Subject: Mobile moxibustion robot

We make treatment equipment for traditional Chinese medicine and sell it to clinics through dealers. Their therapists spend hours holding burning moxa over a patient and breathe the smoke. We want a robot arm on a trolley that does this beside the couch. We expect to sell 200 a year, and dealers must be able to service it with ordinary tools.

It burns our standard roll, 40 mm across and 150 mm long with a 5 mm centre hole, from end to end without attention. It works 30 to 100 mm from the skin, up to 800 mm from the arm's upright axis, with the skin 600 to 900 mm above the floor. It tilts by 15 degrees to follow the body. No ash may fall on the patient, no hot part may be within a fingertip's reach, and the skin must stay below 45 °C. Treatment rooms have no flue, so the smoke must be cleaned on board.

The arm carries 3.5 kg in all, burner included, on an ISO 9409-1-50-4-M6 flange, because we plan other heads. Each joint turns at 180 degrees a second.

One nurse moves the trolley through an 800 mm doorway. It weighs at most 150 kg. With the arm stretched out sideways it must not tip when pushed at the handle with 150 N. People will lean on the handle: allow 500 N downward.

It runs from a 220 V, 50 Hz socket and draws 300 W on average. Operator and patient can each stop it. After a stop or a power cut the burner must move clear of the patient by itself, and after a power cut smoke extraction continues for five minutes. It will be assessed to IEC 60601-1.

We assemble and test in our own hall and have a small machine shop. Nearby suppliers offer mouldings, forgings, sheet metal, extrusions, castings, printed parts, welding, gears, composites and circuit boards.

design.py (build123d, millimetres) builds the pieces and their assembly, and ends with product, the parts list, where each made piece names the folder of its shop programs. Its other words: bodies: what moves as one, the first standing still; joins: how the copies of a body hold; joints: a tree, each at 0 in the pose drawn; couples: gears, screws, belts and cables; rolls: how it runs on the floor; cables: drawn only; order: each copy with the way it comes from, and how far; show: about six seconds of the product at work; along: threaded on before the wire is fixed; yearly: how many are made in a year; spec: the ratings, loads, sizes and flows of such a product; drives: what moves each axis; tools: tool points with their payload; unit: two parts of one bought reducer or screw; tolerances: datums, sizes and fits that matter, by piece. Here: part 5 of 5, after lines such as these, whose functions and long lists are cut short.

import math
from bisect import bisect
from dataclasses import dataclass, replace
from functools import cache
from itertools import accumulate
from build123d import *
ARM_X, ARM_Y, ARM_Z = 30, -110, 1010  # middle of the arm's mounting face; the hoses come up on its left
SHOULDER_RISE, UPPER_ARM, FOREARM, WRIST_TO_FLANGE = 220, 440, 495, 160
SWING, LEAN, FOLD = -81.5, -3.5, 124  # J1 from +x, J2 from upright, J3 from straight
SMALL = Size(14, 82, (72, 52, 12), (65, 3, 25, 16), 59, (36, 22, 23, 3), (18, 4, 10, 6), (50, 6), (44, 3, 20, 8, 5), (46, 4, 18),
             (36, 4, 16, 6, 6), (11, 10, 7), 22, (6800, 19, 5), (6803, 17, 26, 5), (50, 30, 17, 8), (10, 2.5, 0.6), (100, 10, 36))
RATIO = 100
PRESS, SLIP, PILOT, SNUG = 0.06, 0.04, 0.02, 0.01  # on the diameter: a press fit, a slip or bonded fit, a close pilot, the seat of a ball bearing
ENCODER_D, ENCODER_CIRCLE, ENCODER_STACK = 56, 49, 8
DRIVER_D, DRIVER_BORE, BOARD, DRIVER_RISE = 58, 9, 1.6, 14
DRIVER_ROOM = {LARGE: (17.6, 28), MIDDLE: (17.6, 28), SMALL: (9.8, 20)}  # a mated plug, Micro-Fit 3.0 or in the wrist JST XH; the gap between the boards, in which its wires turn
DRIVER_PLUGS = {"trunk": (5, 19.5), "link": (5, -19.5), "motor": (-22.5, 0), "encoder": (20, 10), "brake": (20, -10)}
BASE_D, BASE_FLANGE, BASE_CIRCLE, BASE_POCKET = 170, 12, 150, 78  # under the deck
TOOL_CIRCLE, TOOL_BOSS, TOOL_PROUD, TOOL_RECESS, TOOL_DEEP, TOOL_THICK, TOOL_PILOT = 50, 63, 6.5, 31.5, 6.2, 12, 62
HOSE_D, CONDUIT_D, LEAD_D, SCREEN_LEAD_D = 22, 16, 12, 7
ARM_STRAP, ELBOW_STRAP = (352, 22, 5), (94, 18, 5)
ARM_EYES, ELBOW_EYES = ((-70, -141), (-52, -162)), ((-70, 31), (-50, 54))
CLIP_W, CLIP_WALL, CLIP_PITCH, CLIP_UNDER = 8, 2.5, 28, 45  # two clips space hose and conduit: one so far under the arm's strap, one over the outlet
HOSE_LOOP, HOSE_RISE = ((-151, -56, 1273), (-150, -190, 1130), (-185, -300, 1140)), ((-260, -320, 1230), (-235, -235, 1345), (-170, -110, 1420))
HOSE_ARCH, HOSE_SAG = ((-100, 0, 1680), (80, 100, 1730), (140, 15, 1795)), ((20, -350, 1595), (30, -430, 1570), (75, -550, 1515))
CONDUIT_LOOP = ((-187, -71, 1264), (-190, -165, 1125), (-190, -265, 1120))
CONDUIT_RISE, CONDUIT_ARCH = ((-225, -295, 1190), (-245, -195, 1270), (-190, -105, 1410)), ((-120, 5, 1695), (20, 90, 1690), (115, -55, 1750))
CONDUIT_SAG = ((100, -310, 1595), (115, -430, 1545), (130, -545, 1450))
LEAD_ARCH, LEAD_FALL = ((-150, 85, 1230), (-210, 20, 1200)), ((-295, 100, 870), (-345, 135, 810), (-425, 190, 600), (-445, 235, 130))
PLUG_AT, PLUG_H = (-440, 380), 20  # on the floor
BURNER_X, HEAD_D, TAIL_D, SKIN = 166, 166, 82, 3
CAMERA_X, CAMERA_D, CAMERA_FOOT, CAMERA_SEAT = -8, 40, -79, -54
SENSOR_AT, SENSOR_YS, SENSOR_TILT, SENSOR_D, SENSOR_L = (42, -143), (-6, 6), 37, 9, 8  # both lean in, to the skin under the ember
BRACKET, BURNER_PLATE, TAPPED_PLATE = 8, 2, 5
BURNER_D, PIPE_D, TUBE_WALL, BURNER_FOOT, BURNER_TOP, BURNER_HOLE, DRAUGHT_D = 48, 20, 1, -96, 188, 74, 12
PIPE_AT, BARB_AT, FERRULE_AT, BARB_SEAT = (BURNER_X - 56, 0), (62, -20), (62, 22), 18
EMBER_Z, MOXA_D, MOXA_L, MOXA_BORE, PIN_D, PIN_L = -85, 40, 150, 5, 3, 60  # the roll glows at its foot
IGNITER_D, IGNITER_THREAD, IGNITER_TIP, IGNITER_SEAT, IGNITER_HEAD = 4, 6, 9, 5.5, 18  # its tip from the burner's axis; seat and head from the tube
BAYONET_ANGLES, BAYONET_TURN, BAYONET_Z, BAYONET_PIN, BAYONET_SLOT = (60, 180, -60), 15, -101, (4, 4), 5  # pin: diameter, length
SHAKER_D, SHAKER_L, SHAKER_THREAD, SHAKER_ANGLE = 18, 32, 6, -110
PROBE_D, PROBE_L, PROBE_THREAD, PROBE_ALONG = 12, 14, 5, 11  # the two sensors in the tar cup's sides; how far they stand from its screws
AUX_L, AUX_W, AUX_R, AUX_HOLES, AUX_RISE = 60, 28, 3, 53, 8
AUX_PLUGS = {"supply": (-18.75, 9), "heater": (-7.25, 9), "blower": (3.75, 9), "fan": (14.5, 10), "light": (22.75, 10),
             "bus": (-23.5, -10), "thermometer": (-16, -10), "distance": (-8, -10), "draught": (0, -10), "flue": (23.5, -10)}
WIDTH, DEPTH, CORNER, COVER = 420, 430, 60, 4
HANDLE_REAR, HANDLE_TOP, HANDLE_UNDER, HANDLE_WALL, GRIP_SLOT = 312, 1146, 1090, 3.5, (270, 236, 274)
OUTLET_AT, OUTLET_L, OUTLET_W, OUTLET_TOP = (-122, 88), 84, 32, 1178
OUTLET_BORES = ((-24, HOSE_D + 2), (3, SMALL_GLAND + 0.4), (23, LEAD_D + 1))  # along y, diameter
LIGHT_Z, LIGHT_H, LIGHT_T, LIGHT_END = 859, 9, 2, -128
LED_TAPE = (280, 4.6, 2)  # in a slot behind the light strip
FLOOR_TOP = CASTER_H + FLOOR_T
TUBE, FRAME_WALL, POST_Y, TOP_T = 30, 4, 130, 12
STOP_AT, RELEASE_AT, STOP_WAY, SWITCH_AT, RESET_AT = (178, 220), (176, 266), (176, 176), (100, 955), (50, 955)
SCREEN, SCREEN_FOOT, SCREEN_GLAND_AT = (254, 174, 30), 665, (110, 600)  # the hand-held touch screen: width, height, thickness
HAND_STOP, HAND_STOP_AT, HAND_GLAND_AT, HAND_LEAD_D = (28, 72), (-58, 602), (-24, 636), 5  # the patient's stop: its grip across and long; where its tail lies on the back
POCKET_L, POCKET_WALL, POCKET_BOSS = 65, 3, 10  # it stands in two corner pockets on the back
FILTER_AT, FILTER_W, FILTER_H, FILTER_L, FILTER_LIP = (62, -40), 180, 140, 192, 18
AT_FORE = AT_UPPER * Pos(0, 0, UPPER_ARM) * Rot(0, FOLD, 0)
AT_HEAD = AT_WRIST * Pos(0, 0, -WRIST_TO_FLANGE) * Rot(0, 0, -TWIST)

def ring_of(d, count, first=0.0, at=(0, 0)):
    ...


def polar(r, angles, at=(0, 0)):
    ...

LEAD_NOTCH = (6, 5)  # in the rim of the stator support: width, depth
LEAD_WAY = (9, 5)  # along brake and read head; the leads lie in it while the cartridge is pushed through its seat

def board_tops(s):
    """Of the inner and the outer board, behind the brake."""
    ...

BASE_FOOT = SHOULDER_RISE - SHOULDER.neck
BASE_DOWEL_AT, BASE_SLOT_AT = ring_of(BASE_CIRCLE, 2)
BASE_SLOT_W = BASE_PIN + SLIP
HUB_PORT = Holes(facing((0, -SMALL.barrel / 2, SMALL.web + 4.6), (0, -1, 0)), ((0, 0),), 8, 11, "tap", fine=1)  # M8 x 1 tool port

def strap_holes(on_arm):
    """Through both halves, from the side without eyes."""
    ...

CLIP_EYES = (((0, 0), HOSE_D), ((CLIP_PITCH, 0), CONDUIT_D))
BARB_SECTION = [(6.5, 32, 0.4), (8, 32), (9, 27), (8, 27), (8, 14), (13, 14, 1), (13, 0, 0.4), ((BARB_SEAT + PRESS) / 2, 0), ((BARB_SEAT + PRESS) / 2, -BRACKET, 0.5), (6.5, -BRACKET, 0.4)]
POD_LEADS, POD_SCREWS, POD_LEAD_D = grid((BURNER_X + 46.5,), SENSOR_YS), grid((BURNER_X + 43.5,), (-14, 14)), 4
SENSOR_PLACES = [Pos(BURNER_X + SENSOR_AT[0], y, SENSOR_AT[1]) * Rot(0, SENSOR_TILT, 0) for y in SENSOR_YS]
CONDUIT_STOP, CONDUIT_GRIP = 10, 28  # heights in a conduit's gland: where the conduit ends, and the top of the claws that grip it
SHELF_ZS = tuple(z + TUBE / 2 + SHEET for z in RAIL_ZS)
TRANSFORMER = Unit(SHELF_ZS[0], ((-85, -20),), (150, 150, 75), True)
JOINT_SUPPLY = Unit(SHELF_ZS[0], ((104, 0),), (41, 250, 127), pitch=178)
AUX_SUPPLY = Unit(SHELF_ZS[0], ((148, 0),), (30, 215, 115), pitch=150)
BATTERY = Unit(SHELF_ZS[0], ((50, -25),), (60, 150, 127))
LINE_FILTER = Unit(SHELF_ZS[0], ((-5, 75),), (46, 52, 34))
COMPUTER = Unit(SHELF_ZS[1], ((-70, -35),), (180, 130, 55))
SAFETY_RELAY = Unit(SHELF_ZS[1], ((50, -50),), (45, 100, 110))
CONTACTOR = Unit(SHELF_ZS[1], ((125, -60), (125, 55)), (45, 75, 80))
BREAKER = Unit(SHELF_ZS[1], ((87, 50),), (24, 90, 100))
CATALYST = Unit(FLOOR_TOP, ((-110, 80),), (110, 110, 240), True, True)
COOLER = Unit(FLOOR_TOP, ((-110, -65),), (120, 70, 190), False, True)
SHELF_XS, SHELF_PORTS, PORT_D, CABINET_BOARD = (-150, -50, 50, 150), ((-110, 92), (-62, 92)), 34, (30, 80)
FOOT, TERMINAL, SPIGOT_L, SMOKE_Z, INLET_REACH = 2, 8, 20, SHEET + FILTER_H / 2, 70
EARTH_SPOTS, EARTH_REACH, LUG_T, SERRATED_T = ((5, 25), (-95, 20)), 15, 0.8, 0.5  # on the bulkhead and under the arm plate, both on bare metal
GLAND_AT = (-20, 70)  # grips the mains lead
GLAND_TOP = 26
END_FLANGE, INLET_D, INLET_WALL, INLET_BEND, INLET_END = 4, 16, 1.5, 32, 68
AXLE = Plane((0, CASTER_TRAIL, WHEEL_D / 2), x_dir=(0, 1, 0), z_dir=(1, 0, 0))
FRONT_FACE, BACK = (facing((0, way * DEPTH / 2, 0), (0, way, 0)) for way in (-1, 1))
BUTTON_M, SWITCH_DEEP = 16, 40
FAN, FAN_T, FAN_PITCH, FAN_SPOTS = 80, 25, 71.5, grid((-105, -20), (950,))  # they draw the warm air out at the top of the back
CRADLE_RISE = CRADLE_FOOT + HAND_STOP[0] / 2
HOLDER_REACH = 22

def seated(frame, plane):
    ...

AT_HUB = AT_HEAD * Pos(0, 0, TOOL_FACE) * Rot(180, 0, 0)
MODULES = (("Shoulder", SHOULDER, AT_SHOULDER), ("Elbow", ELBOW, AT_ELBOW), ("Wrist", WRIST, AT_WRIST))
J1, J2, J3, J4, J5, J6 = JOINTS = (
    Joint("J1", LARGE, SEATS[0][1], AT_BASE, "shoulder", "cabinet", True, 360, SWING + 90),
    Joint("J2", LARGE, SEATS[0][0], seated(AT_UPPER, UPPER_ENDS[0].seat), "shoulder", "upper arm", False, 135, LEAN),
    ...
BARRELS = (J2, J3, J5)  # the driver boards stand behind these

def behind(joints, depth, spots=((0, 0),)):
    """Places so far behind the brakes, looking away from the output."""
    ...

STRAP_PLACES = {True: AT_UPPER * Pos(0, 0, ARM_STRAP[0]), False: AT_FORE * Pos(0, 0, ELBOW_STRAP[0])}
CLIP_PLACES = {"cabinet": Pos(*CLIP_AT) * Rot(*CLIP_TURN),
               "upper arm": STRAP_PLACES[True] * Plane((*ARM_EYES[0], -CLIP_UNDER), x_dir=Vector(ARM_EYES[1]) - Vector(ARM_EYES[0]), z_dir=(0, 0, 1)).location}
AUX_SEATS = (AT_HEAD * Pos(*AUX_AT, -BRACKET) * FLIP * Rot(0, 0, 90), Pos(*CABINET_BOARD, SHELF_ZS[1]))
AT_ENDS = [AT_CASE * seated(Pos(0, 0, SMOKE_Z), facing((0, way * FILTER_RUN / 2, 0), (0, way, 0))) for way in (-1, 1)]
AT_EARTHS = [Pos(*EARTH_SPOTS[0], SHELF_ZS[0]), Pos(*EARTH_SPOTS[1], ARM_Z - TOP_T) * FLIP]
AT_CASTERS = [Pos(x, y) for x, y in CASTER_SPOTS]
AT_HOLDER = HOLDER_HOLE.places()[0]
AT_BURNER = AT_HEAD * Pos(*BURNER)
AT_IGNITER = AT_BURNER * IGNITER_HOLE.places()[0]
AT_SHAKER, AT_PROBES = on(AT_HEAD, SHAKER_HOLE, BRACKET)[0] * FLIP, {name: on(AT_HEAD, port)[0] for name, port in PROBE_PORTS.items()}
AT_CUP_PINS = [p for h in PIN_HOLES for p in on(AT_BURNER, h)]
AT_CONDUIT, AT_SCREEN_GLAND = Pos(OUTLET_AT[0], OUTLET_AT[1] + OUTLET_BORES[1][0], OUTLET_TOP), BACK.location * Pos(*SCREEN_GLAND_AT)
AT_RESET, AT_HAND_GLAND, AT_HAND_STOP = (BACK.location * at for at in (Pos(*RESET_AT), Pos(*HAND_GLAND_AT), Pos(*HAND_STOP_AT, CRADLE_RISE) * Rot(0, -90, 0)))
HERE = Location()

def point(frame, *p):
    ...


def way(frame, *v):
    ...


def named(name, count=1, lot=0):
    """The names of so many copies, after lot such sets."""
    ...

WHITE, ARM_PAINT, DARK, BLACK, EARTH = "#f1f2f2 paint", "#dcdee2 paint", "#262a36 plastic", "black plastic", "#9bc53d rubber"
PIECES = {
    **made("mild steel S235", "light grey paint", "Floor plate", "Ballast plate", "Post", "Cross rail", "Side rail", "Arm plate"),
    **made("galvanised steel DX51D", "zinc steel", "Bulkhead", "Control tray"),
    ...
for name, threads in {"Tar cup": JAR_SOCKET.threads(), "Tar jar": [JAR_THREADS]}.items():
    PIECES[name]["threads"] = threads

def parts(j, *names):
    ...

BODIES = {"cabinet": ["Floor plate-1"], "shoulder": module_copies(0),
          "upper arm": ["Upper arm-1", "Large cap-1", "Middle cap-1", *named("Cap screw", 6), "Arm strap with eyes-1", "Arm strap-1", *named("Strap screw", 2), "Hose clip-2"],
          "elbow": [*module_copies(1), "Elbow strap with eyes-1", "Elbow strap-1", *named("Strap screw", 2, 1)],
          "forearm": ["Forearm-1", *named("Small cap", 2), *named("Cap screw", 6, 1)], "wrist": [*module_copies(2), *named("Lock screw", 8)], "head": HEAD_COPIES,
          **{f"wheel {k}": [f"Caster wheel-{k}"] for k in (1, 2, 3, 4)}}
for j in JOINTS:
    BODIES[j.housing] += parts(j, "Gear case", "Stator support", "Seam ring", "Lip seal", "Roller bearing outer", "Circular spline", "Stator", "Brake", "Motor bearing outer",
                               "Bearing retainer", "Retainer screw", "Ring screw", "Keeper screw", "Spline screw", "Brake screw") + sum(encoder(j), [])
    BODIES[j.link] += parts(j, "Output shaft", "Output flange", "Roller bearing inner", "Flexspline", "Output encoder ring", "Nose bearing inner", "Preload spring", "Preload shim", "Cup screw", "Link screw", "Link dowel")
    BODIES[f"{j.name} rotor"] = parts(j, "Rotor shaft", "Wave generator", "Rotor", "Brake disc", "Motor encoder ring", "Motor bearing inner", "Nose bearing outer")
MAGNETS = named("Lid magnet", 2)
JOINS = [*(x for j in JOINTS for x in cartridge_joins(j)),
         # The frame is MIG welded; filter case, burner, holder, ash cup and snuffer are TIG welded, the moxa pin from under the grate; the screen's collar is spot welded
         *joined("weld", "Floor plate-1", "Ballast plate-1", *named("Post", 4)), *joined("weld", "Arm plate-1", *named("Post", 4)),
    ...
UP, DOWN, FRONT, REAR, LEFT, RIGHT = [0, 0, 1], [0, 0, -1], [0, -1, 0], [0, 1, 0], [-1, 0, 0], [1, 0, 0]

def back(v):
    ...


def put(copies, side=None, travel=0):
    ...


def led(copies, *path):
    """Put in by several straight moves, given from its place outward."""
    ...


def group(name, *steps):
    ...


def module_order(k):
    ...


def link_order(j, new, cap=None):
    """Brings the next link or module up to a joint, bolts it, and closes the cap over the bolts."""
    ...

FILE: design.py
def strap_order(on_arm):
    name, side = "Arm strap" if on_arm else "Elbow strap", way(seated(STRAP_PLACES[on_arm], strap_holes(on_arm).face))
    return [put(f"{name} with eyes-1", back(side), 60), put(f"{name}-1", side, 60), put(named("Strap screw", 2, 1 - on_arm), side, 30)]


def sides(copies):
    return [put(copies[:len(copies) // 2], LEFT, 20), put(copies[len(copies) // 2:], RIGHT, 20)]


def earth_order(k, side):
    return [put(f"Earth {name}-{k}", side, 140) for name in ("washer", "lug", "screw")]


def floor_screws(lot, side):
    """Two come in from one side of the frame, two from the other."""
    return [led(named("Floor screw", 4, lot)[k::2], [0, 0, 30], move) for k, move in enumerate((side, back(side)))]


HEAD_UP, HEAD_DOWN = way(AT_HEAD), back(way(AT_HEAD))
ORDER = [
    put("Floor plate-1"), put("Ballast plate-1", DOWN, 20), put(named("Post", 4), UP, 20), put(named("Cross rail", 2), UP, 500), put(named("Side rail", 2), UP, 500), put(named("Cross rail", 2, 1), UP, 260),
    put(named("Side rail", 2, 1), UP, 260), put("Arm plate-1", UP, 20), *earth_order(2, DOWN),
    *(put([f"Caster fork-{k}", f"Caster wheel-{k}"], DOWN, 20) for k in (1, 2, 3, 4)),
    group("inlet", put("Inlet flange-1"), put("Inlet pipe-1", FRONT, 10)),
    group("filter", put("Filter case-1"), put(named("Filter lid nut", 4), DOWN, 10), put(named("Filter end", 2), UP, 180), put("@inlet", FRONT, 30), put(named("Fitting screw", 4), FRONT, 50), put("Blower-1", REAR, 30),
          put(named("Fitting screw", 4, 1), REAR, 70), *(put(f"{name} filter-1", UP, 180) for name in ("Coarse", "Carbon", "Fine")), put("Filter gasket-1", UP, 10),
          put(named("Filter lid spacer", 4), UP, 10), put("Filter lid-1", UP, 10), put(named("Filter lid screw", 4), UP, 20)),
    led("Cooler-1", [10, 0, 0], [0, -350, 0]), led("Catalyst-1", [10, 0, 0], [0, 320, 0]), *floor_screws(0, [400, 0, 0]), led("@filter", [0, 0, 30], [0, 450, 0]), *floor_screws(1, [0, -400, 0]),
    put(named("Plinth pillar", 6), UP, 15), put("Plinth-1", UP, 920), group("snuffer", put("Snuffer foot-1"), put("Snuffer-1", UP, 10)), put("@snuffer", UP, 10), put(named("Plinth screw", 6), UP, 20),
    group("outlet", put("Hose outlet-1"), put("Conduit gland-2", UP, 15), put("Gland nut-1", DOWN, 175)),
    put(named("Base dowel", 2), UP, 15), put("Base-1", UP, 15), put(named("Base bolt", 4), UP, 60), put("@outlet", UP, 50), put(named("Deck screw", 2, 2), DOWN, 35),
    group("front", put("Front cover-1"), put("Light strip-1", FRONT, 100), put("LED tape-1", REAR, 400), put("Name plate-1", FRONT, 10), put("Cord holder-1", LEFT, 10), put("Holder screw-1", RIGHT, 30)),
    put("@front", FRONT, 520), *sides(named("Cover screw", 6)),
    group("handle", put("Upper handle shell-1"), put(["Stop button-1", "Release button-1"], UP, 50), put(["Stop button nut-1", "Release button nut-1"], DOWN, 60), put(named("Handle bracket", 2), DOWN, 60),
          put("Lower handle shell-1", DOWN, 90), put(named("Handle insert", 4), DOWN, 15)),
    put("@handle", REAR, 80), put(named("Handle screw", 4) + named("Bracket screw", 4), DOWN, 30),
    group("deck", put("Deck-1"), put(named("Deck rib", 2), DOWN, 160)), put("@deck", UP, 200), put(named("Deck screw", 4), DOWN, 35),
    *(step for k in range(3) for step in module_order(k)),
    *link_order(J1, "@Shoulder"), *link_order(J2, "Upper arm-1", ("Large cap-1", 0)), *strap_order(True), *link_order(J3, "@Elbow", ("Middle cap-1", 1)),
    *link_order(J4, "Forearm-1", ("Small cap-1", 2)), *link_order(J5, "@Wrist", ("Small cap-2", 3)), *link_order(J6, "Flange hub-1"),
    put("Tool port-1", way(seated(AT_HUB, HUB_PORT.face)), 15), put("Tool flange-1", HEAD_DOWN, 10), put(named("Flange screw", 6), HEAD_DOWN, 20),
    group("burner", put("Burner tube-1"), put("Igniter boss-1", way(AT_IGNITER), 10), put("Lower burner plate-1", HEAD_UP, 200), put("Heat shield-1", HEAD_DOWN, 150),
          put("Smoke pipe-1", HEAD_UP, 220), put("Upper burner plate-1", HEAD_UP, 10), put(named("Hood nut", 2), HEAD_DOWN, 10)),
    group("tar cup", put("Tar cup-1"), put("Jar seal-1", HEAD_DOWN, 20), put("Draught sensor-1", way(AT_PROBES["draught"]), 15), put("Flue thermometer-1", way(AT_PROBES["flue"]), 25)),
    group("head", put("Head bracket-1"), put(["Head pilot-1", "Head dowel-1", "Hose barb-1", "Conduit gland-1"], HEAD_UP, 15), put("Burner gasket-1", HEAD_UP, 40), put(named("Gasket spacer", 3), HEAD_UP, 40),
          put("@burner", HEAD_UP, 160), put(named("Burner screw", 3), HEAD_DOWN, 20), put("Igniter-1", way(AT_IGNITER), 30), put("Tar cup gasket-1", HEAD_DOWN, 20),
          put(named("Gasket spacer", 5)[3:], HEAD_DOWN, 20), put("@tar cup", HEAD_DOWN, 20), put(named("Tar cup screw", 2), HEAD_DOWN, 50), put("Ash shaker-1", HEAD_DOWN, 15),
          put(named("Board pillar", 2), HEAD_DOWN, 10), put("Auxiliary board-1", HEAD_DOWN, 10), put(named("Board screw", 2), HEAD_DOWN, 10), put("Head band-1", HEAD_DOWN, 150),
          put(named("Head band screw", 4), HEAD_UP, 25), put("Head shell-1", HEAD_UP, 200), put(named("Shell screw", 4), HEAD_DOWN, 60)),
    put("@head", HEAD_DOWN, 30), put(named("Head bolt", 4), HEAD_DOWN, 60),
    group("bowl", put("Head bowl-1"), put("Camera-1", HEAD_UP, 40), put("Sensor carrier-1", HEAD_DOWN, 40), put(named("Carrier screw", 2), HEAD_UP, 70),
          put(["Skin thermometer-1", "Distance sensor-1"], back(way(AT_HEAD * SENSOR_PLACES[0])), 15), put("Mouth-1", HEAD_DOWN, 50), put(named("Mouth screw", 3), HEAD_UP, 70)),
    put("@bowl", HEAD_DOWN, 110), put(named("Bowl screw", 4), HEAD_DOWN, 60),
    put("Tar jar-1", HEAD_DOWN, 110),
    group("cup wall", put("Ash cup-1"), *(put(pin, way(at), 10) for pin, at in zip(named("Bayonet pin", 3), AT_CUP_PINS))),
    group("ash cup", put("Ash cup chimney-1"), put("Ash screen-1", HEAD_UP, 15), put("Ash cup floor-1", HEAD_DOWN, 10), put("@cup wall", HEAD_UP, 60),
          put("Scald guard-1", HEAD_DOWN, 20), put(named("Guard screw", 3), HEAD_UP, 60)),
    {**put("@ash cup", HEAD_DOWN, 70), "turn": {"at": point(AT_BURNER, 0, 0, BAYONET_Z), "axis": HEAD_UP, "angle": -BAYONET_TURN}},
    put("Draught plate-1", HEAD_UP, 60), put("Smoke hood-1", HEAD_UP, 60), put(named("Thumb screw", 2), HEAD_UP, 60),
    # The roll is set on its pin in the open, between the legs, and lowered with the holder
    group("holder", put("Grate-1"), put("Moxa pin-1", HEAD_DOWN, 70), *(put(f"Holder leg-{k}", way(AT_HEAD, side, 0, 0), 10) for k, side in ((1, -1), (2, 1))), put("Holder cap-1", HEAD_UP, 10),
          put("Knob screw-1", HEAD_DOWN, 20), put("Holder knob-1", HEAD_UP, 15), led("Moxa roll-1", [PIN_L * v for v in HEAD_UP], [MOXA_D * v for v in way(AT_HEAD, 0, 1, 0)])),
    put("@holder", HEAD_UP, 370), group("lid", put("Head lid-1"), put(MAGNETS, HEAD_DOWN, 10)), put("@lid", HEAD_UP, 30),
    group("supplies", put("Bulkhead-1"), put(["Transformer-1", "Joint supply-1", "Auxiliary supply-1", "Line filter-1", "Battery-1", *named("Grommet", 2)], UP, 30), put(named("Unit screw", 6), UP, 140),
          put(named("Unit nut", 6) + named("Supply screw", 4), DOWN, 20), *earth_order(1, UP), put("Earth nut-1", DOWN, 20)),
    led("@supplies", [0, 0, 12], [0, 400, 0]), put(named("Shelf screw", 4), REAR, 20),
    group("controls", put("Control tray-1"), put(["Computer-1", "Safety relay-1", "Breaker-1", *named("Contactor", 2), *named("Grommet", 2, 1), *named("Board pillar", 2, 1)], UP, 30),
          put(named("Unit screw", 16)[6:], UP, 130), put("Cord gland-1", UP, 130), put([*named("Unit nut", 16)[6:], *named("Pillar nut", 2), "Cord gland nut-1"], DOWN, 20),
          put("Auxiliary board-2", UP, 120), put(named("Board screw", 2, 1), UP, 120)),
    led("@controls", [0, 0, 12], [0, 400, 0]), put(named("Shelf screw", 4, 1), REAR, 20),
    group("band", put("Dark band-1"), put(named("Cabinet fan", 2), FRONT, 250), put(named("Fan screw", 8), REAR, 40), put(named("Fan nut", 8), FRONT, 20),
          put("Reset button-1", REAR, 40), put("Reset button nut-1", FRONT, 40)),
    put("@band", REAR, 320), *(step for k in (0, 1) for step in sides(named("Band screw", 6)[4 * k:4 * k + 4])), put("Main switch-1", REAR, 110),
    group("rear", put("Rear cover-1"), put(named("Screw block", 4), FRONT, 150), put([*named("Screen pocket", 2), "Hand stop cradle-1", "Screen gland-1", "Hand stop gland-1"], REAR, 20),
          put([*named("Pocket screw", 4), *named("Cradle screw", 2), "Gland nut-2", "Gland nut-3"], FRONT, 150)),
    put("@rear", REAR, 200), *sides(named("Cover screw", 6, 1)), put("Service hatch-1", REAR, 40), put(named("Hatch screw", 4), REAR, 20),
    led(["Touch screen-1", "Screen stop button-1"], [0, 0, POCKET_L + 5], [0, 60, 0]),
    put("Hand stop-1", REAR, 40), put(named("Hose clip", 2), LEFT, 60), put("Mains plug-1", UP, 30)]


# ---------------------------------------------------------------- hoses and cables
def leg(body, frame, *points):
    return [(body, (frame * Pos(*p)).position) for p in points]


def fixed(*points):
    return leg("cabinet", HERE, *points)


def around(r, angle, z):
    return (*polar(r, [angle])[0], z)


def cable(d, stops, finish="black rubber"):
    return {"d": d, "finish": finish, "through": [[body, [round(v, 2) for v in p], [round(v, 4) for v in heading.normalized()]] for body, p, heading in stops]}


def wire(d, corners, finish="black rubber"):
    """A lead that runs straight from corner to corner, and rounds each with a little over three diameters."""
    stops = [(*corners[0], corners[1][1] - corners[0][1])]
    for (_, a), (body, b), (_, c) in zip(corners, corners[1:], corners[2:]):
        come, go = (b - a).normalized(), (c - b).normalized()
        cut = 3.15 * d * math.tan(math.radians(min(come.get_angle(go), 179)) / 2)
        stops += [(body, b - come * cut, come), (body, b + go * cut, go)] if cut > 0.1 else [(body, b, go)]
    return cable(d, [*stops, (*corners[-1], corners[-1][1] - corners[-2][1])], finish)


def hose(d, *stops):
    """Hangs in a smooth curve through stops (body, frame, point), each with its heading in that frame or none."""
    points = [(frame * Pos(*p)).position for _, frame, p, *_ in stops]
    free = [(b - a).normalized() + (c - b).normalized() for a, b, c in zip(points, points[1:], points[2:])]
    return cable(d, [(body, p, Vector(*way(frame, *heading[0])) if heading else free[k - 1]) for k, (p, (body, frame, _, *heading)) in enumerate(zip(points, stops))])


def hanging(body, *points):
    return [(body, HERE, p) for p in points]


def outlet_run(k):
    x, y = OUTLET_AT[0], OUTLET_AT[1] + OUTLET_BORES[k][0]
    return [("cabinet", HERE, (x, y, z), UP) for z in (ARM_Z - TOP_T, OUTLET_TOP)]


def eye(on_arm, k):
    at, width = (ARM_EYES if on_arm else ELBOW_EYES)[k], (ARM_STRAP if on_arm else ELBOW_STRAP)[1]
    return [("upper arm" if on_arm else "elbow", STRAP_PLACES[on_arm], (*at, z), UP) for z in (0, width)]


def clip(body, k):
    return [(body, CLIP_PLACES[body], (*CLIP_EYES[k][0], z), UP) for z in (0, CLIP_W)]


def barb(at, tip):
    return [("head", AT_HEAD, (*at, z), DOWN) for z in (60, tip)]


def terminal(u, aside=0.0, k=0, rise=0.0):
    """On top of a bought unit, or so far above it."""
    x, y = u.spots[k]
    return x + aside, y, u.z + u.size[2] + TERMINAL + rise


def hop(d, a, b, z, *between):
    """Up from one terminal to the height z, and down onto another."""
    return wire(d, fixed(a, (*a[:2], z), *between, (*b[:2], between[-1][2] if between else z), b))


def aux_plug(k, name, *heights, pin=0.0):
    x, y = AUX_PLUGS[name]
    return leg(("head", "cabinet")[k], AUX_SEATS[k], *((x + pin, y, AUX_RISE + BOARD + z) for z in heights))


TRUNK_D, CORE_D, RELEASE_D = 2.6, 2.2, 2  # a strand of the trunk, up to the elbow and on from there; the lead that frees J1
CONTACT_HIGH, SMALL_CONTACT_HIGH = 6, 3  # where a wire meets its contact over the board, and so in a JST SH
STRANDS = (-1, 0, 1)


def lane(s):
    """The radius at which leads pass between a cartridge and its housing."""
    return (s.case + s.barrel) / 4 - 2


def wire_turn(s):
    """The height over a board at which wires turn down to its plugs."""
    return DRIVER_ROOM[s][0] + 3.2 * CORE_D


def in_lane(j, angle, board, turning=True):
    """Beside the inner board (0), which serves the barrel's joint, or beside the outer (1). The neck lies at 270."""
    return leg(j.housing, j.held, around(lane(j.size), angle, j.size.back - board_tops(j.size)[board] - turning * wire_turn(j.size)))


def driver_plug(j, name, board, pin):
    """Straight down through a plug to its contact, so far from its middle."""
    x, y = DRIVER_PLUGS[name]
    at, top = (x + pin, y) if name in ("trunk", "link") else (x, y + pin), SMALL_CONTACT_HIGH if name in ("encoder", "brake") else CONTACT_HIGH
    return leg(j.housing, behind([j], [board_tops(j.size)[board]])[0], (*at, wire_turn(j.size)), (*at, top))


def on_axis(j, body, strand, *heights):
    return leg(body, j.held, *(around(0.6 * TRUNK_D, 120 * strand, z) for z in heights))


def module_leads(j, neck):
    """The three phases, brake and encoder of both joints, and the trunk's link from the outer board to the inner."""
    s, leads = j.size, []
    for board, joint in enumerate((j, neck)):
        def to_plug(start, angle, name, pin):
            return start + in_lane(j, angle, 0, False) * board + in_lane(j, angle, board) + driver_plug(j, name, board, pin)

        for k in STRANDS:
            start = leg(j.housing, joint.held, *((2 * k, -r, s.rear + LEAD_NOTCH[1] / 2) for r in (s.stator[0] / 2 - 2.5, lane(s) + 1)))
            leads.append(wire(1.5 if s is SMALL else 2, to_plug(start, 266 + 4 * k, "motor", -3 * k)))
        for name, z, angle, pin in (("brake", s.back + 2, 254, 0.5), ("encoder", s.back - ENCODER_STACK + 1, 280, 2)):
            for side in (-1, 1):
                start = leg(j.housing, joint.held, *((side, -r, z) for r in (min(s.case - 1, ENCODER_D + 2 if name == "encoder" else s.case) / 2 - LEAD_WAY[1], lane(s))))
                leads.append(wire(1.2, to_plug(start, angle + 2 * side, name, side * pin)))
    for k in STRANDS:
        outer, inner = (in_lane(j, 104 + 4 * k, board) + driver_plug(j, "link", board, 3 * k) for board in (1, 0))
        leads.append(wire(CORE_D if s is SMALL else TRUNK_D, outer[::-1] + inner))
    return leads


def from_neck(j, neck, k):
    """A strand of the trunk, from the neck's hollow shaft to the outer board."""
    crossing = leg(j.housing, j.held, around(lane(j.size), 270 + 4 * k, -MODULES[BARRELS.index(j)][1].barrel))
    return on_axis(neck, neck.link, k, j.size.face) + crossing + in_lane(j, 288 + 4 * k, 0, False) + in_lane(j, 288 + 4 * k, 1) + driver_plug(j, "trunk", 1, 3 * k)


def from_barrel(j, k):
    """From the barrel's hollow shaft to the inner board."""
    return on_axis(j, j.link, k, j.size.face) + on_axis(j, j.housing, k, j.size.back - board_tops(j.size)[0] - wire_turn(j.size)) + driver_plug(j, "trunk", 0, 3 * k)


def trunk(k):
    """One strand, from the contactor to the shoulder, on to the elbow, and on to the wrist."""
    start = terminal(CONTACTOR, 3 * k - 14)
    return [wire(TRUNK_D, fixed(start, (*start[:2], HIGH), (ARM_X + 2 * k, ARM_Y, HIGH)) + from_neck(J2, J1, k)),
            wire(TRUNK_D, from_barrel(J2, k)[::-1] + on_axis(J2, "upper arm", k, 55) + on_axis(J3, "upper arm", k, 55) + from_barrel(J3, k)),
            wire(CORE_D, from_neck(J3, J4, k)[::-1] + leg("forearm", AT_FORE, *((CORE_D * k, y, z) for y, z in ((0, 190), (-56, 226), (-78, 300)))) + on_axis(J5, "forearm", k, 42) + from_barrel(J5, k))]


SMOKE_AT, PORT = FLOOR_TOP + SMOKE_Z, SHELF_PORTS[1]
LOW, HIGH, GAP_Y = 728, 940, 165  # heights at which leads cross over the two shelves; the gap behind them
IN_CONDUIT = polar(2.5, (90, -30, 210), FERRULE_AT)  # three leads side by side
SWITCH_BACK = (SWITCH_AT[0] * -1, DEPTH / 2 - SWITCH_DEEP, SWITCH_AT[1])
MOUTHS = [(u.spots[0][0], u.spots[0][1] + side * (u.size[1] / 2 + SPIGOT_L), SMOKE_AT) for u, side in ((CATALYST, -1), (COOLER, 1), (COOLER, -1))]


def down_ports(k, *rest):
    """From the cabinet's board through both grommets into the smoke bay."""
    at = polar(9, [k * 50 - 110], PORT)[0]
    return fixed((*at, SHELF_ZS[1] + 45), (*at, SHELF_ZS[0] - 70), *rest)


def earth_lug(k):
    return leg("cabinet", AT_EARTHS[k], *((0, -EARTH_REACH - more, SERRATED_T + 2) for more in (40, 0)))


def to_switch(d, start, aside):
    x, y, z = SWITCH_BACK
    return wire(d, fixed(start, (*start[:2], LOW), (x + aside, GAP_Y - 10, LOW), (x + aside, GAP_Y - 10, z), (x + aside, y, z)))


def from_back(at, start, to, z):
    """In through the back, from so far outside it; up or down behind the shelves, and at the height z over to a terminal."""
    corners = leg("cabinet", at, *((0, 0, out) for out in (start, GAP_Y - DEPTH / 2)))
    return corners + fixed((at.position.X, GAP_Y, z), (*to[:2], z), to)


def release_lead():
    """From the button, beside the trunk through the hollow shaft of J1, to the coil of its brake."""
    s, beside = J1.size, 0.6 * TRUNK_D + RELEASE_D + 0.4
    shaft = leg(J1.link, J1.held, around(beside, 60, J1.held.position.Z - HIGH - 25), around(beside, 60, s.face)) + leg(J1.housing, J1.held, around(beside, 60, s.back - 20))
    return wire(RELEASE_D, out_of_handle(RELEASE_AT, 30, HIGH + 25) + shaft + leg(J1.housing, J1.held, *((0, -r, z) for r, z in (
        (lane(s) - 3, s.back - 20), (lane(s) - 3, s.back + 6), ((s.case - 1) / 2 - LEAD_WAY[1], s.back + 6)))))


def out_of_handle(at, down, z):
    return fixed((*at, HANDLE_TOP - down), (*at, HANDLE_TOP - down - 22), (*STOP_WAY, ARM_Z + 40), (*STOP_WAY, z))


def button_lead(at, down, to):
    """To a terminal on the control tray."""
    return wire(4, out_of_handle(at, down, HIGH + 15) + fixed((*to[:2], HIGH + 15), to))


def probe_lead(name, side):
    """From a sensor of the tar cup, round the shield to the head's board."""
    return wire(2, leg("head", AT_PROBES[name], *((0, y, PROBE_L - 4) for y in (-PROBE_D / 2, -38))) + leg("head", AT_HEAD, (BURNER_X, side * 56, -56)) + aux_plug(0, name, 38, 1))


def into_conduit(d, start, z, aside):
    x, y, top = AT_CONDUIT.position
    return wire(d, fixed(start, (*start[:2], z), (x, y + aside, z), (x, y + aside, top + CONDUIT_STOP)))


# Air: ash screen, and the holes of the shield > past the ember > round the roll > hood > pipe > tar cup > hose > catalyst > cooler > three filters > blower > out under the floor plate
# About 1 l/s, all under suction. The catalyst's exchanger warms it to 230 C, and 85 W of the heater's 120 W bring it to 300 C
# The hoses are silicone. Each is drawn to the tip of its spigot; it is pushed over it and clipped
# 220 V 5 A: mains lead > line filter with its two fuses > two poles of the main switch > isolating transformer > joint supply
# Earth: filter > its own screw in the bulkhead > its own screw in the arm plate
# 48 V 15.7 A: joint supply > battery > fuse 15 A > two contactors in series > trunk > four driver boards > fuse 5 A on the forearm board > two wrist boards; battery > fuse 10 A > auxiliary supply
# The third pole of the main switch lies in the lead of the battery's pack: switched off, everything is dead, nothing moves, and the pack keeps its charge
# When the mains fails with the switch on, the battery tells the computer: the arm lifts the head away and parks, the blower runs for ten minutes, and the computer shuts the battery down
# 24 V 14.6 A: auxiliary supply > breaker > computer and touch screen (2 A), safety relay with the igniter (4 A), the cabinet's board (10 A), the head's board (1 A), release button (1 A),
# and through the contactors the trunk (3 A)
# Trunk: three strands of twisted cores. Two carry 48 V and its return, each on two cores, one to a contact; the third 24 V and CAN at 1 Mbit/s. It enters each board by one socket and leaves by the other
# The cores are AWG 20, 1.3 across, in the Micro-Fit plugs (2 x 8 A); behind the fuse they are AWG 22, 1.1 across, which the wrist's JST XH takes (2 x 3 A)
# The lead to the wrist has JST XH at both ends, pin to pin, so in the elbow it fits only the fused socket, and no other lead fits that
# Its crimped contacts are drawn through the hollow shafts, and then clicked into their plugs. A wire link in the last plug ends the bus with 120 ohms
# Each joint: motor (two cores a phase; J1 and J2 14 A, 20 A peak), brake (24 V 0.2 A) and twin encoder have their leads to their own board; the inner serves J2, J3 or J5, the outer J1, J4 or J6
# Three stops, on the handle, on the touch screen and in the patient's hand > safety relay, two channels each. The arm is jogged only while the screen's enabling switch is held
# At a stop the relay cuts the igniter at once and tells the computer, which lifts the head straight up by 250; that leaves the skin 0.05 kW/m2. After 2 s both contactors open, and the brakes close
# Suction, sensors and buzzer stay on, and the buzzer sounds if the skin is still near. The contactors close again only when all stops are unlatched and the reset button is pressed
# Release button, which latches: 24 V and its return straight to the brake of J1, past two diodes in that brake's lead; its third contact blocks the reset
# That axis is upright and the other brakes go on carrying the arm, so about 30 N at the head swing it off the patient, and it cannot sink
# Cabinet's board: catalyst (5 A), blower (2 A) with its tacho, the cooler's fan, both cabinet fans and the light
# Head's board: igniter (2.5 A, on a feed of its own), shaker, skin thermometer, distance sensor, draught sensor, flue thermometer. Camera: USB in the conduit
# 1 l/s through the draught plate leaves about 120 Pa of suction in the tar cup. Under 60 Pa, with the flue over 110 C or the blower slow, the igniter stays off, the head lifts away and the buzzer sounds
# The shaker runs for a second each minute. The ember gives the skin about 0.6 kW/m2 at 30 under the guard
# Each auxiliary board has a CAN port of the computer to itself
CABLES = [
    # Smoke hose, conduit and mains lead
    hose(HOSE_D, ("cabinet", HERE, terminal(CATALYST, rise=SPIGOT_L - TERMINAL), UP), *(("cabinet", HERE, (*SHELF_PORTS[0], z), UP) for z in SHELF_ZS), *outlet_run(0), *clip("cabinet", 0),
         *hanging("cabinet", *HOSE_LOOP), *hanging("upper arm", *HOSE_RISE), *clip("upper arm", 0), *eye(True, 0),
         *hanging("upper arm", *HOSE_ARCH), *eye(False, 0), *hanging("forearm", *HOSE_SAG), *barb(BARB_AT, BARB_SECTION[0][1])),
    hose(CONDUIT_D, *(("cabinet", AT_CONDUIT, (0, 0, z), UP) for z in (CONDUIT_STOP, CONDUIT_GRIP)), *clip("cabinet", 1), *hanging("cabinet", *CONDUIT_LOOP), *hanging("upper arm", *CONDUIT_RISE),
         *clip("upper arm", 1), *eye(True, 1), *hanging("upper arm", *CONDUIT_ARCH), *eye(False, 1), *hanging("forearm", *CONDUIT_SAG), *barb(FERRULE_AT, CONDUIT_STOP)),
    hose(LEAD_D, ("cabinet", HERE, terminal(LINE_FILTER, -10), UP), *(("cabinet", HERE, (*GLAND_AT, SHELF_ZS[1] + z), UP) for z in (-15, 30)), *outlet_run(2),
         *hanging("cabinet", *LEAD_ARCH), ("cabinet", AT_HOLDER, (0, 0, HOLDER_REACH), (0, -1, 0)), *hanging("cabinet", *LEAD_FALL), ("cabinet", HERE, (*PLUG_AT, PLUG_H / 2), REAR)),
    wire(HOSE_D, fixed(*MOUTHS[:2])),
    hose(HOSE_D, ("cabinet", HERE, MOUTHS[2], FRONT), ("cabinet", AT_ENDS[0], (MOUTHS[2][0] - FILTER_AT[0] + 68, 0, TAPPED_PLATE + INLET_REACH), RIGHT), ("cabinet", AT_ENDS[0], (-INLET_END, 0, TAPPED_PLATE + INLET_REACH), RIGHT)),
    # Mains
    to_switch(6, terminal(LINE_FILTER, 8), 0), to_switch(6, terminal(TRANSFORMER, 8), -10), hop(6, terminal(TRANSFORMER, -8), terminal(JOINT_SUPPLY, 10), LOW + 12),
    wire(3, fixed(terminal(LINE_FILTER, 17), terminal(LINE_FILTER, 17, rise=25), (5, -30, SHELF_ZS[0] + 67)) + earth_lug(0), EARTH),
    wire(3, earth_lug(0)[::-1] + fixed((5, -30, SHELF_ZS[0] + 110), (*PORT, SHELF_ZS[1] - 50), (*PORT, ARM_Z - 80)) + earth_lug(1), EARTH),
    # 48 V, and the stop circuit
    hop(6, terminal(JOINT_SUPPLY, -8), terminal(BATTERY, -14), LOW), hop(5, terminal(BATTERY), terminal(AUX_SUPPLY, -6), LOW - 10),
    hop(6, terminal(BATTERY, 14), terminal(CONTACTOR, -12, 1), LOW, (105, GAP_Y, LOW), (105, GAP_Y, HIGH)), hop(6, terminal(CONTACTOR, 12, 1), terminal(CONTACTOR, 12), HIGH - 30),

    *(hop(3, terminal(SAFETY_RELAY, 5 * k), terminal(CONTACTOR, 0, k), HIGH - 10) for k in (0, 1)),
    to_switch(6, terminal(BATTERY, -7), 10), hop(3, terminal(BATTERY, 7), terminal(COMPUTER, 8), LOW + 8, (70, GAP_Y, LOW + 8), (70, GAP_Y, HIGH - 25)),
    button_lead(STOP_AT, 42, terminal(SAFETY_RELAY, -5)), button_lead(RELEASE_AT, 30, terminal(BREAKER, 7)), button_lead(RELEASE_AT, 30, terminal(SAFETY_RELAY, 17)), release_lead(),
    wire(3, from_back(AT_RESET, -30, terminal(SAFETY_RELAY, -9), HIGH - 10)),
    wire(HAND_LEAD_D, leg("cabinet", AT_HAND_STOP, (0, 0, 0)) + leg("cabinet", BACK.location, (HAND_GLAND_AT[0], HAND_STOP_AT[1], CRADLE_RISE), (HAND_GLAND_AT[0], HAND_STOP_AT[1], 2 * CRADLE_RISE + 8))
         + from_back(AT_HAND_GLAND, 2 * CRADLE_RISE + 8, terminal(SAFETY_RELAY, -13), HIGH)),
    hop(5, terminal(COMPUTER, -10), terminal(SAFETY_RELAY, -17), HIGH + 20),  # the stop and enabling cores of the screen's lead, and the relay's word to the computer
    # 24 V and data in the cabinet
    hop(5, terminal(AUX_SUPPLY, 6), terminal(BREAKER, 3), LOW, (90, GAP_Y, LOW), (90, GAP_Y, HIGH - 10)), hop(4, terminal(BREAKER, -1), terminal(COMPUTER, 15), HIGH - 15),
    hop(3, terminal(BREAKER, -4), terminal(SAFETY_RELAY, -2), HIGH - 5), hop(4, terminal(BREAKER, 5), terminal(CONTACTOR, 6, 1), HIGH - 20),
    wire(5, fixed(terminal(BREAKER, -7), terminal(BREAKER, -7, rise=20)) + aux_plug(1, "supply", 118, 9)),
    wire(3, fixed(terminal(COMPUTER, 2), terminal(COMPUTER, 2, rise=25)) + aux_plug(1, "bus", 60, 1)), hop(3, terminal(COMPUTER, -4), terminal(CONTACTOR, -6), HIGH + 5),
    wire(SCREEN_LEAD_D, fixed(terminal(COMPUTER, -10), terminal(COMPUTER, -10, rise=35), (-135, GAP_Y - 5, HIGH - 50)) + leg("cabinet", AT_SCREEN_GLAND, *((0, 0, z) for z in (GAP_Y - 5 - DEPTH / 2, GLAND_TOP + 30)))
         + leg("cabinet", BACK.location, (0, SCREEN_GLAND_AT[1], GLAND_TOP + 30), (0, SCREEN_FOOT - 25, SCREEN[2] / 2), (0, SCREEN_FOOT, SCREEN[2] / 2))),
    into_conduit(6, terminal(COMPUTER, -16), HIGH - 20, -2), into_conduit(3, terminal(BREAKER, 1), HIGH + 5, 3), into_conduit(3, terminal(SAFETY_RELAY, 11), HIGH + 10, 3),
    *(wire(3, aux_plug(1, "fan", 1, 60, pin=2 * k - 2) + leg("cabinet", BACK.location, (x, z - FAN / 2 + 2, -70), (x, z - FAN / 2 + 1, -COVER - FAN_T))) for k, (x, z) in enumerate(FAN_SPOTS)),
    wire(4, aux_plug(1, "heater", 1, 35) + down_ports(0, (-80, 70, SHELF_ZS[0] - 130), terminal(CATALYST, 30, rise=-TERMINAL))),
    wire(4, aux_plug(1, "blower", 1, 40) + down_ports(1, (FILTER_AT[0] - 39, 70, SHELF_ZS[0] - 150), (FILTER_AT[0] - 39, 70, SMOKE_AT + 52))),
    wire(3, aux_plug(1, "fan", 1, 45, pin=2) + down_ports(2, (-55, COOLER.spots[0][1], SHELF_ZS[0] - 150), terminal(COOLER, 55, rise=-TERMINAL))),
    wire(3, aux_plug(1, "light", 1, 118) + fixed((30, -125, HIGH - 20), (30, -170, LIGHT_Z - 8), (30, LED_TAPE[2] - DEPTH / 2, LIGHT_Z))),
    # The trunk, from board to board
    *(lead for k in STRANDS for lead in trunk(k)),
    wire(CORE_D, from_neck(J5, J6, 0)[::-1] + leg("head", AT_HUB, (0, 0, SMALL.web + 7), (0, 8 - SMALL.barrel / 2, HUB_PORT.face.origin.Z))),  # with a resettable fuse of 1 A in line
    *(lead for j, neck in zip(BARRELS, (J1, J4, J6)) for lead in module_leads(j, neck)),
    # In the head
    *(wire(d, leg("head", AT_HEAD, (*at, CONDUIT_STOP), (*at, z), (BURNER_X, 50, z)) + aux_plug(0, name, -z - 18, 1)) for d, name, z, at in zip((4, 2.5), ("supply", "bus"), (-46, -40), IN_CONDUIT)),
    wire(4, leg("head", AT_HEAD, (CAMERA_X, 0, CAMERA_SEAT + 2), (CAMERA_X, 0, -30), (*IN_CONDUIT[2], -30), (*IN_CONDUIT[2], CONDUIT_STOP))),
    wire(3, leg("head", AT_IGNITER, *((0, y, IGNITER_HEAD - 2) for y in (4, 34))) + leg("head", AT_HEAD, (BURNER_X + 30, 37, -53)) + aux_plug(0, "heater", 35, 1)),
    *(wire(1, leg("head", AT_SHAKER, (8 * pin, 0, SHAKER_L), (8 * pin, 0, SHAKER_L + 22)) + leg("head", AT_HEAD, (BURNER_X + 35, -42, -62 + 2 * pin)) + aux_plug(0, "fan", 44, 1, pin=pin), finish)
      for pin, finish in ((-0.5, "red rubber"), (0.5, "black rubber"))),
    probe_lead("draught", 1), probe_lead("flue", -1),
    *(wire(2, leg("head", AT_HEAD, (*at, SENSOR_AT[1] + SENSOR_L - 2), (*at, -60)) + aux_plug(0, name, 20, 1)) for at, name in zip(POD_LEADS, ("thermometer", "distance")))]


def axis_of(j):
    """The way that an axis counts positive."""
    return back(way(j.held)) if j in (J1, J2, J3, J5) else way(j.held)


def hover(seconds, reach, drop, swing, roll=0, twist=0):
    fold = math.acos((reach ** 2 + drop ** 2 - UPPER_ARM ** 2 - FOREARM ** 2) / (2 * UPPER_ARM * FOREARM))
    tilt = math.atan2(reach, -drop) - math.atan2(FOREARM * math.sin(fold), UPPER_ARM + FOREARM * math.cos(fold))
    return posed(seconds, swing, math.degrees(tilt) - LEAN, math.degrees(fold) - FOLD, roll, twist)


def posed(seconds, swing, shoulder, elbow, roll=0, twist=0):
    return {"move": {j.name: round(v, 1) for j, v in zip(JOINTS, (swing, shoulder, elbow, roll, -shoulder - elbow, twist))}, "seconds": seconds}


SHOW = [posed(0.5, 0, -20, 26), posed(1.5, 35, 80, -140, 0, -30), hover(0.9, 620, 60, 10),
        *(hover(0.3, 620 + dx, 60, 10 + dy / 10, -dy / 4, dy / 2) for dx, dy in ring_of(120, 4)),
        *(hover(0.35, 620, drop, 10) for drop in (40, 80, 40, 80)), hover(0.5, 620, 80 - 250, 10), posed(0.7, 0, 0, 0)]

product = {
    "name": "Mobile moxibustion robot",
    "yearly": 200,
    "pieces": PIECES,
    "bodies": BODIES,
    "joins": JOINS,
    # The ranges are the arm's own. With head and hoses fitted the controller uses less, and keeps 25 between head, arm and cabinet
    "joints": [*({"name": j.name, "type": "hinge", "on": j.link if j.carried else j.housing, "moves": j.housing if j.carried else j.link, "at": point(j.held, 0, 0, j.size.ring[2] / 2),
                  "axis": axis_of(j), "range": [-j.travel - j.posed, j.travel - j.posed]} for j in JOINTS),
               *({"name": f"{j.name} rotor", "type": "hinge", "on": j.housing, "moves": f"{j.name} rotor", "at": point(j.held, 0, 0, j.size.bearing), "axis": axis_of(j)} for j in JOINTS),
               *({"name": f"wheel {k + 1}", "type": "hinge", "on": "cabinet", "moves": f"wheel {k + 1}", "at": point(seated(at, AXLE), 0, 0, 0), "axis": RIGHT} for k, at in enumerate(AT_CASTERS))],
    "couples": [{"follows": f"{j.name} rotor", "drive": j.name, "ratio": RATIO if j.carried else -RATIO, "between": parts(j, "Wave generator", "Flexspline"), "unit": True} for j in JOINTS],
    # The motors give more than their gear sets bear, so the drivers hold them to the gear sets' limits
    "drives": [{"joint": j.name, "by": parts(j, "Stator", "Rotor"), "rated": j.size.rating[1], "peak": j.size.rating[2], "speed": 180, "brake": True} for j in JOINTS],
    "tools": [{"on": "Tool flange-1", "at": point(AT_HEAD, 0, 0, 0), "payload_kg": 3.5}],
    "rolls": {"along": REAR, "wheels": [[f"wheel {k}", f"Caster wheel-{k}"] for k in (1, 2, 3, 4)]},
    # Both flanks of the base's dowel slot are finished in the set-up that reams its dowel hole
    "tolerances": {"Base": {"features": [{"at": [BASE_SLOT_AT[0], side * BASE_SLOT_W / 2, BASE_FOOT - BASE_FLANGE / 2], "place": SLIP / 2} for side in (-1, 1)]}},
    "cables": CABLES,
    "order": ORDER,
    "show": SHOW,
    "spec": {"grams": 128000, "volts": 220, "watts": 300, "mates": [["Tool flange-1", f"PCD {TOOL_CIRCLE}"]], "hot": {"Igniter-1": 600},
             "loads": [{"on": "Upper handle shell-1", "newtons": 500, "way": DOWN, "at": [0, (GRIP_SLOT[2] + HANDLE_REAR) / 2, HANDLE_TOP]}],
             "flows": [{"of": "air", "in": point(AT_BURNER, 0, -16, BURNER_FOOT + 2), "out": point(AT_HEAD, *BARB_AT, 28), "bore": 6}]},
}
